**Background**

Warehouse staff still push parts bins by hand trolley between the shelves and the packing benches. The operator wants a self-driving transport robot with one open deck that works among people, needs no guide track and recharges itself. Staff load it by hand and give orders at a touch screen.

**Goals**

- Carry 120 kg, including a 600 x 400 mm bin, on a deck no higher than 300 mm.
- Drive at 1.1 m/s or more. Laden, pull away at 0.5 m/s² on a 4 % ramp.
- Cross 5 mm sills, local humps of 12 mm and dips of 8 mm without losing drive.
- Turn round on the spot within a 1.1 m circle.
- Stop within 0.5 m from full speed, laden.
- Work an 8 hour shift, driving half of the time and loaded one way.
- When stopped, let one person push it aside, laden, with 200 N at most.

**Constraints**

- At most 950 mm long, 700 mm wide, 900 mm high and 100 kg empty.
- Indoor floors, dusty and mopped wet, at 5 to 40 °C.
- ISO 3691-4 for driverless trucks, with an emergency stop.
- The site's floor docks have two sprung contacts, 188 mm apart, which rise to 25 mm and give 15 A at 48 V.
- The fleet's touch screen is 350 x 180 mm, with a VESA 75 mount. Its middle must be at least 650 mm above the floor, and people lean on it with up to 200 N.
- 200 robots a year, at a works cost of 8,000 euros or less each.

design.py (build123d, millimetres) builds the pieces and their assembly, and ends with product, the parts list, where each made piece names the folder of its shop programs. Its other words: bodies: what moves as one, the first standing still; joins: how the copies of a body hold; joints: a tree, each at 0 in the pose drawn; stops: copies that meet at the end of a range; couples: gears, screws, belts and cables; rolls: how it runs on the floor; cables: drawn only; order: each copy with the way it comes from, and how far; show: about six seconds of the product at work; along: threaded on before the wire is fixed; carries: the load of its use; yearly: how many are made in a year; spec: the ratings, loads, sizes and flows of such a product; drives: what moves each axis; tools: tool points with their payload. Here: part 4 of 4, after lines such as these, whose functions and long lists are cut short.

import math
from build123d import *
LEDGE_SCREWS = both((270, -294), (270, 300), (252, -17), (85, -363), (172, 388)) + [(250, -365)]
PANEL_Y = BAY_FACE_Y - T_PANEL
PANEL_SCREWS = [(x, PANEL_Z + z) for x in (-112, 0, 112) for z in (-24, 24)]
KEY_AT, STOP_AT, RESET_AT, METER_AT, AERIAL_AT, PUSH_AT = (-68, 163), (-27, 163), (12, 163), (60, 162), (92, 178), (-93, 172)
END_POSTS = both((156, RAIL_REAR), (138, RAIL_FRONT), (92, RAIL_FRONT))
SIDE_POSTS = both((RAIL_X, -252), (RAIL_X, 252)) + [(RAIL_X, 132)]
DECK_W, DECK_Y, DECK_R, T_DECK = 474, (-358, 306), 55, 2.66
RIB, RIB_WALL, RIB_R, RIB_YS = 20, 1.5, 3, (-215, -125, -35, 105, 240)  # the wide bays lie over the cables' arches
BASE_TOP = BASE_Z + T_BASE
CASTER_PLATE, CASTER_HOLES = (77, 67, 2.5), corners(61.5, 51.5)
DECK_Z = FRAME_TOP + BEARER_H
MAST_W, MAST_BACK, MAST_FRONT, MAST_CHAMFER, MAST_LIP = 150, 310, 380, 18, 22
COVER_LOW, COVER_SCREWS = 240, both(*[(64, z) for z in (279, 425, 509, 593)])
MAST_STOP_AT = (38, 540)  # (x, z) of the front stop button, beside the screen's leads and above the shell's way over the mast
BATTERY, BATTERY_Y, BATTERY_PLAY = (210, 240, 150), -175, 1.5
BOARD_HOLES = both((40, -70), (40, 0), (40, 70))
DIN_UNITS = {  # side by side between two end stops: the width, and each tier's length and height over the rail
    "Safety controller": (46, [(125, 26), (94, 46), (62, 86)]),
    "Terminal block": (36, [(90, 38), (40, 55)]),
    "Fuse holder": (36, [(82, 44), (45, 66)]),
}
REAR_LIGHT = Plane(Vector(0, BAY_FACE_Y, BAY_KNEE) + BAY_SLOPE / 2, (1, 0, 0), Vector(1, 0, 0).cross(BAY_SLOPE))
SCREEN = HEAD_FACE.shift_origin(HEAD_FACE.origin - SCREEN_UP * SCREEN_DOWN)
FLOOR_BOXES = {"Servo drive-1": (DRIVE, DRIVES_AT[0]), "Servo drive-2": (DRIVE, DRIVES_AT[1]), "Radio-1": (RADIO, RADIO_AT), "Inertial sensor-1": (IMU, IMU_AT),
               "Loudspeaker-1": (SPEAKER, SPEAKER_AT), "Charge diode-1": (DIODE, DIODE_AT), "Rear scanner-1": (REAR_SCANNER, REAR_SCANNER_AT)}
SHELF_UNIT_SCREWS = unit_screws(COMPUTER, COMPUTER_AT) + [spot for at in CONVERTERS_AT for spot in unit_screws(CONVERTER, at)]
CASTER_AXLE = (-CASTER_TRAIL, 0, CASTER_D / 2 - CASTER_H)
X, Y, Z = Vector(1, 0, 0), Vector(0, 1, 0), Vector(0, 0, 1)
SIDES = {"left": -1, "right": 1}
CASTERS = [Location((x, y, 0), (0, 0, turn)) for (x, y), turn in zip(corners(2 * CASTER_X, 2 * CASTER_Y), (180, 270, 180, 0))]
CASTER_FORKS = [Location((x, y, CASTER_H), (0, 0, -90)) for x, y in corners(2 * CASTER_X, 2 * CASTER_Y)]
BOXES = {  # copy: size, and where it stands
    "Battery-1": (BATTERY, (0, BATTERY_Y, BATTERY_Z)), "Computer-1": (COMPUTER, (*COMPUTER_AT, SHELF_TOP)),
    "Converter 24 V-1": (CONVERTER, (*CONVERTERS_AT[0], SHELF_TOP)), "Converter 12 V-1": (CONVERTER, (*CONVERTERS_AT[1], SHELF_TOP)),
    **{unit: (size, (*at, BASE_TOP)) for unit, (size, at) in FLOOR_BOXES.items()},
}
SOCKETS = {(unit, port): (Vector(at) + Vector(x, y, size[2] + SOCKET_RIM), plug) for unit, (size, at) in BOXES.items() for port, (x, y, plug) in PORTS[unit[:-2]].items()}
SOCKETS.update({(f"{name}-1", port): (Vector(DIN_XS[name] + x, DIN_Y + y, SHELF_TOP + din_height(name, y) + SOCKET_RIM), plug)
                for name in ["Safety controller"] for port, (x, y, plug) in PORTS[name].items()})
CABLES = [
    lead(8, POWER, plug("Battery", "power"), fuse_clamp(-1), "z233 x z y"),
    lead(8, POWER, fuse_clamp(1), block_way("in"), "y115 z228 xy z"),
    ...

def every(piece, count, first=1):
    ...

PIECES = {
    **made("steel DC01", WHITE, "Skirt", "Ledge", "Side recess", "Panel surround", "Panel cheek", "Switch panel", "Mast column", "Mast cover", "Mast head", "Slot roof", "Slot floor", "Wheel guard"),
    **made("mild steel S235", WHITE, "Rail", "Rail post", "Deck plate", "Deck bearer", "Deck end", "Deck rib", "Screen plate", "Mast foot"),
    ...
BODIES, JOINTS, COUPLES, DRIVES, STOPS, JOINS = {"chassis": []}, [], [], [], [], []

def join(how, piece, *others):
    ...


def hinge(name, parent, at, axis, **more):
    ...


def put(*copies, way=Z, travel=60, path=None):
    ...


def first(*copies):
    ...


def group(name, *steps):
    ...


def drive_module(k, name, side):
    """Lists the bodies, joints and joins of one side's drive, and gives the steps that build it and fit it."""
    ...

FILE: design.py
def caster(k, carrier):
    """Lists one caster's bodies and joints, and gives the steps that bolt it on from below."""
    place, fork, wheel = CASTER_FORKS[k - 1], f"caster {k} swivel", f"caster {k} wheel"
    BODIES[fork], BODIES[wheel] = [f"Caster fork-{k}"], [f"Caster wheel-{k}"]
    hinge(fork, carrier, place.position, Z)
    hinge(wheel, fork, (place * Pos(CASTER_AXLE)).position, X)
    aside = [X * math.copysign(10, (CASTERS[k - 1] * Pos(hole)).position.X - place.position.X) for hole in CASTER_HOLES]
    return [put(f"Caster plate-{k}", f"Caster fork-{k}", f"Caster wheel-{k}", way=-Z, travel=100),
            *[put(bolt, path=[Z * -15, past_fork, Z * -86]) for bolt, past_fork in zip(every("Caster bolt", 4, 4 * k - 3), aside)]]


def plugs(*units):
    """The copies of the plugs that sit in these units."""
    sockets = [(unit, name) for (unit, _), (_, name) in SOCKETS.items() if name]
    return [f"{name}-{sum(other == name for _, other in sockets[:k])}" for k, (unit, name) in enumerate(sockets, 1) if unit in units]


def unit_screws_of(*units):
    return [screw for k, unit in enumerate(FLOOR_BOXES) if unit in units for screw in every("Unit screw", 4, 4 * k + 1)]


POSTS = len(END_POSTS + SIDE_POSTS)
SHELF_UNITS, FLOOR_UNITS = ["Computer-1", "Converter 24 V-1", "Converter 12 V-1"], ["Radio-1", "Inertial sensor-1", "Loudspeaker-1"]
RAIL_UNITS = [f"{name}-1" for name in DIN_UNITS]

# Frame, deck and mast are MIG welded, shell and rail TIG welded and ground; the head is spot welded to the mast's cover.
# Every screw without a lock nut or lock washer has a nylon locking patch on its thread.
# The holes for each rocker's pin are reamed in line once the frame is welded, which sets the wheels parallel for good.
join("weld", "Base plate-1", *every("Caster seat", 2), *every("Upright", 6), *every("Pivot cheek", 2), *every("Frame web", 2), *every("Wheel guard", 2))
join("weld", "Cross member-1", "Upright-5", "Upright-6", "Deck lug-1", "Deck lug-2")
join("weld", "Cross member-3", "Mast bracket-1", "Deck lug-3", "Deck lug-4")
join("weld", "Mast bracket-1", "Slot roof-1")
for k in (1, 2):
    join("weld", f"Long member-{k}", f"Upright-{k}", f"Upright-{k + 2}", *every("Cross member", 3), "Top plate-1", "Mast bracket-1", f"Pivot cheek-{k}")
    join("weld", f"Caster seat-{k}", f"Upright-{k + 2}", f"Upright-{k + 4}", *every("Caster nut", 4, 4 * k - 3))
    join("weld", f"Deck bearer-{k}", "Deck plate-1", "Deck end-1", *every("Deck rib", len(RIB_YS)))
    join("weld", f"Corner stay-{k}", f"Frame web-{k}", f"Upright-{k}")
    join("crimp", f"Upright-{k}", f"Slot floor nut-{k}")
    join("glue", f"Side light-{k}", "Skirt-1", f"Side diffuser-{k}")
join("weld", "Deck plate-1", "Deck end-1", *every("Deck rib", len(RIB_YS)))
join("weld", "Mast column-1", "Mast foot-1", "Screen plate-1")
join("weld", "Skirt-1", "Ledge-1", *every("Side recess", 2), "Panel surround-1", *every("Panel cheek", 2))
join("weld", "Panel surround-1", "Ledge-1", *every("Panel cheek", 2))
join("weld", "Rail-1", *every("Rail post", POSTS))
join("press", "Rail-1", *every("Rail plug", 2))
join("press", "Top plate-1", *every("Ledge nut", len(LEDGE_SCREWS)))
join("press", "Mast column-1", *every("Mast nut", len(COVER_SCREWS)))
join("snap", "Mast column-1", "Grommet-1")
join("press", "Panel surround-1", *every("Panel nut", len(PANEL_SCREWS)))
join("press", "Electronics plate-1", *every("Board standoff", len(BOARD_HOLES)), *every("DIN rail nut", 2))
join("clamp", "DIN rail-1", *RAIL_UNITS, *every("End stop", 2))
join("glue", "Screen case-1", "Screen gasket-1", "Camera bar-1")
join("glue", "Screen gasket-1", "Screen glass-1")
join("weld", "Mast cover-1", "Mast head-1")
join("glue", "Rear light-1", "Panel surround-1", "Rear diffuser-1")
join("glue", "Skirt-1", "Rear bumper-1", *every("Corner bumper", 2))
join("glue", "Ledge-1", "Hatch seal-1")
join("glue", "Depth sensor-1", "Sensor hood-1")
join("glue", "Battery strap-1", *every("Battery pad", 2))
for k, carrier in enumerate(("Caster seat-2", "Cross member-2", "Mast column-1"), 1):
    join("glue", carrier, f"Cable saddle-{k}")
join("snap", "Switch panel-1", "Battery meter-1")

for unit in [*BOXES, *RAIL_UNITS]:
    join("press", unit, *plugs(unit))  # each plug latches, and pulls out by hand

ORDER = [
    first("Base plate-1"), put(*every("Upright", 6)), put(*every("Caster seat", 2)), put(*every("Caster nut", 8)), put(*every("Pivot cheek", 2), *every("Frame web", 2), *every("Wheel guard", 2)),
    put(*every("Corner stay", 2)), put(*every("Long member", 2)), put(*every("Cross member", 3)), put("Mast bracket-1"), put(*every("Deck lug", 4)),
    group("top", first("Top plate-1"), put(*every("Ledge nut", len(LEDGE_SCREWS)), way=-Z)), put("@top"), put("Slot roof-1", way=Y, travel=250),
    put(*every("Slot floor nut", 2), way=Y, travel=20),
    *[step for k, (name, side) in enumerate(SIDES.items(), 1) for step in drive_module(k, name, side)],
    *[step for k, carrier in enumerate(("chassis", "chassis", "left arm", "right arm"), 1) for step in caster(k, carrier)],
    *[step for k, side in enumerate(SIDES.values(), 1) for step in (put(f"Edge socket-{k}", way=X * side), put(f"Edge socket nut-{k}", way=X * -side, travel=20))],
    put("Battery tray-1", path=[Y * 25, Z * 250]) | {"turn": {"at": [0, BATTERY_Y - BATTERY[1] / 2, BASE_TOP], "axis": list(X), "angle": 35}}, put(*every("Tray screw", 4)),
    put(*FLOOR_UNITS, travel=220), put(*unit_screws_of(*FLOOR_UNITS), travel=220),
    put("Charge diode-1", path=[Z * 2, X * 80]), put(*unit_screws_of("Charge diode-1"), path=[Z * 40, X * 80]),
    put("Rear scanner-1", path=[Z * 2, Y * -80]), put(*unit_screws_of("Rear scanner-1"), path=[Z * 50, Y * -80]),
    put(*every("Servo drive", 2), path=[Z * 2, Y * 200]), put(*unit_screws_of(*every("Servo drive", 2)), path=[Z * 50, Y * 200]),
    put("Fan filter-1", travel=220), put("Fan frame-1", "Fan rotor-1", travel=220), put("Fan guard-1", travel=200), put(*every("Fan screw", 4)),
    put("Cable saddle-1", travel=20), put("Cable saddle-2", path=[Z * -2, Y * 30, Z * 100]), put(*plugs(*FLOOR_UNITS), travel=200), put(*plugs(*every("Servo drive", 2)), path=[Z * 40, Y * 200]),
    *[step for k in (1, 2) for step in (
        group(f"charger {k}", first(f"Charging block-{k}"), put(f"Charging pad-{k}", way=-Z), *[put(f"{piece}-{k}") for piece in ("Pad sleeve", "Ring terminal", "Pad washer", "Pad screw")]),
        put(f"@charger {k}", path=[Z * 15, Y * -80]))],
    put(*every("Charging block screw", 4), travel=20), put(*every("Pillar", 4), travel=20),
    group("electronics", first("Electronics plate-1"), put(*every("Board standoff", len(BOARD_HOLES)), *every("DIN rail nut", 2), way=-Z),
          put(*SHELF_UNITS), put(*every("Shelf screw", len(SHELF_UNIT_SCREWS)), way=-Z), put("DIN rail-1"), put(*every("DIN rail screw", 2)),
          *[put(unit, way=X, travel=160) for unit in ("End stop-1", *RAIL_UNITS, "End stop-2")],  # each also clips on and off from above
          put("Control board-1"), put(*every("Board screw", len(BOARD_HOLES))), put(*plugs(*SHELF_UNITS, *RAIL_UNITS))),
    put("@electronics", travel=120), put(*every("Pillar screw", 4)),
    group("scanner", first("Lidar plate-1"), put("Lidar-1"), put(*every("Lidar screw", 4), way=-Z)),
    group("sensors", first("Sensor bracket-1"), put("Depth sensor-1", way=Y), put("Sensor hood-1", way=Y), put(*every("Depth sensor screw", 4), way=-Y), put(*every("Levelling post", 3)),
          put(*every("Levelling sleeve", 3)), put("@scanner", way=-Y, travel=100), put(*every("Levelling screw", 3))),
    put("@sensors", path=[Z * 5, Y * 140]), put(*every("Sensor bracket screw", 4)),
    put("Slot floor-1", path=[Y * 3, Z * 39, Y * 230]), put(*every("Slot floor screw", 2), way=Y),
    group("mast", first("Mast column-1"), put(*every("Mast nut", len(COVER_SCREWS)), way=Y, travel=10), put("Mast foot-1", way=-Z), put("Screen plate-1", way=SCREEN.z_dir),
          put("Grommet-1", way=Y), put("Cable saddle-3", way=-Y, travel=80),
          put("Stop button body-2", "Stop button head-2", way=Y), put("Stop button nut-2", way=-Y, travel=80), put("Stop button contacts-2", way=-Y, travel=80)),
    put("@mast"), put(*every("Mast washer", 4)), put(*every("Mast screw", 4)),
    put("Screen case-1", "Screen gasket-1", "Screen glass-1", "Camera bar-1", way=SCREEN.z_dir), put(*every("Screen screw", 4), way=-SCREEN.z_dir),
    group("cover", first("Mast cover-1"), put("Mast head-1", way=Y)), put("@cover", way=-Y), put(*every("Cover screw", len(COVER_SCREWS)), way=-Y),
    group("rail", first("Rail-1"), put(*every("Rail post", POSTS), way=-Z), put("Rail plug-1", way=X), put("Rail plug-2", way=-X)),
    group("surround", first("Panel surround-1"), put(*every("Panel nut", len(PANEL_SCREWS)), way=Y), put(*every("Panel cheek", 2), way=-Y)),
    group("shell", first("Skirt-1"), put("@surround"), put(*every("Side recess", 2)), put("Ledge-1"), put("Hatch seal-1"), put("@rail"), put(*every("Post screw", POSTS), way=-Z, travel=15),
          put("Side light-1", way=X), put("Side light-2", way=-X), put("Rear light-1", way=-REAR_LIGHT.z_dir),
          put("Side diffuser-1", way=-X), put("Side diffuser-2", way=X), put("Rear diffuser-1", way=REAR_LIGHT.z_dir, travel=20), put("Rear bumper-1", way=-Z),
          *[put(f"Corner bumper-{k}", way=(X * side + Y).normalized(), travel=20) for k, side in enumerate(SIDES.values(), 1)]),
    put("@shell", path=[Z * 215, Y * 250, Z * 600]), put(*every("Ledge screw", len(LEDGE_SCREWS)), travel=15),  # the screen passes through the service opening
    put("Edge plug-1", way=-X, travel=30), put("Edge plug-2", way=X, travel=30),
    group("panel", first("Switch panel-1"), put("Key switch body-1", "Key switch key-1", way=-Y), put("Stop button body-1", "Stop button head-1", way=-Y),
          put("Reset button body-1", "Reset button lens-1", way=-Y), put("Battery meter-1", "Aerial-1", "Push socket-1", way=-Y),
          put("Key switch nut-1", "Stop button nut-1", "Reset button nut-1", "Aerial nut-1", "Push socket nut-1", way=Y), put("Stop button contacts-1", way=Y),
          put("Push socket cap-1", way=-Y),
          put(*every("Guard standoff", 4), way=Y), put(*every("Guard screw", 4), way=-Y), put("Terminal guard-1", way=Y), put(*every("Guard screw", 4, 5), way=Y)),
    put("@panel", way=-Y, travel=90), put(*every("Panel screw", len(PANEL_SCREWS)), way=-Y),
    put("Battery-1", travel=260), group("strap", first("Battery strap-1"), put(*every("Battery pad", 2), way=-Z, travel=170)), put("@strap", travel=260), put(*every("Strap screw", 2)), put(*plugs("Battery-1")),
    group("deck", first("Deck plate-1"), put(*every("Deck bearer", 2), way=-Z), put("Deck end-1", *every("Deck rib", len(RIB_YS)), way=-Z)),
    put("@deck", path=[Z * 100]), put("Deck screw-1", "Deck screw-3", way=-X, travel=30), put("Deck screw-2", "Deck screw-4", way=X, travel=30),
]

BODIES.update({"key": ["Key switch key-1"], "stop button": ["Stop button head-1"], "front stop button": ["Stop button head-2"], "reset button": ["Reset button lens-1"]})
hinge("key", "chassis", (KEY_AT[0], PANEL_Y, KEY_AT[1]), Y, range=[0, 90])  # off at 0, run at 45, push at 90
# A stop button stays in until it is twisted; only its stroke is listed
for name, (x, z), y, inward, travel in (("stop button", STOP_AT, PANEL_Y, Y, 4), ("front stop button", MAST_STOP_AT, MAST_FRONT, -Y, 4), ("reset button", RESET_AT, PANEL_Y, Y, 2.5)):
    JOINTS.append({"name": name, "type": "slide", "on": "chassis", "moves": name, "at": [x, y, z], "axis": list(inward), "range": [0, travel]})

PAYLOAD_KG = 120
product = {
    "name": "Warehouse transport robot",
    "yearly": 200,
    "pieces": PIECES, "bodies": BODIES, "joins": JOINS, "joints": JOINTS, "stops": STOPS, "couples": COUPLES, "drives": DRIVES, "cables": CABLES, "order": ORDER,
    "rolls": {"along": list(Y), "wheels": [[f"{name} wheel", f"Wheel tread-{k}"] for k, name in enumerate(SIDES, 1)] + [[f"caster {k} wheel", f"Caster wheel-{k}"] for k in (1, 2, 3, 4)]},
    "tools": [{"on": "Deck plate-1", "at": [0, sum(DECK_Y) / 2, DECK_Z + T_DECK], "payload_kg": PAYLOAD_KG}],
    "carries": [{"on": ["Deck plate-1"], "newtons": round(PAYLOAD_KG * 9.81)}],
    "show": [
        {"move": {"key": 45}, "seconds": 0.5},
        {"light": True, "seconds": 0.5},
        {"move": {"roll": -300}, "seconds": 1.8},
        {"move": {f"caster {k} swivel": 180 for k in (1, 2, 3, 4)}, "seconds": 0.7},
        {"move": {"roll": 700}, "seconds": 2.5},
    ],
    "spec": {"grams": 80000, "volts": 48, "run_hours": 8, "mates": [["Screen plate-1", "VESA 75"]]},
}
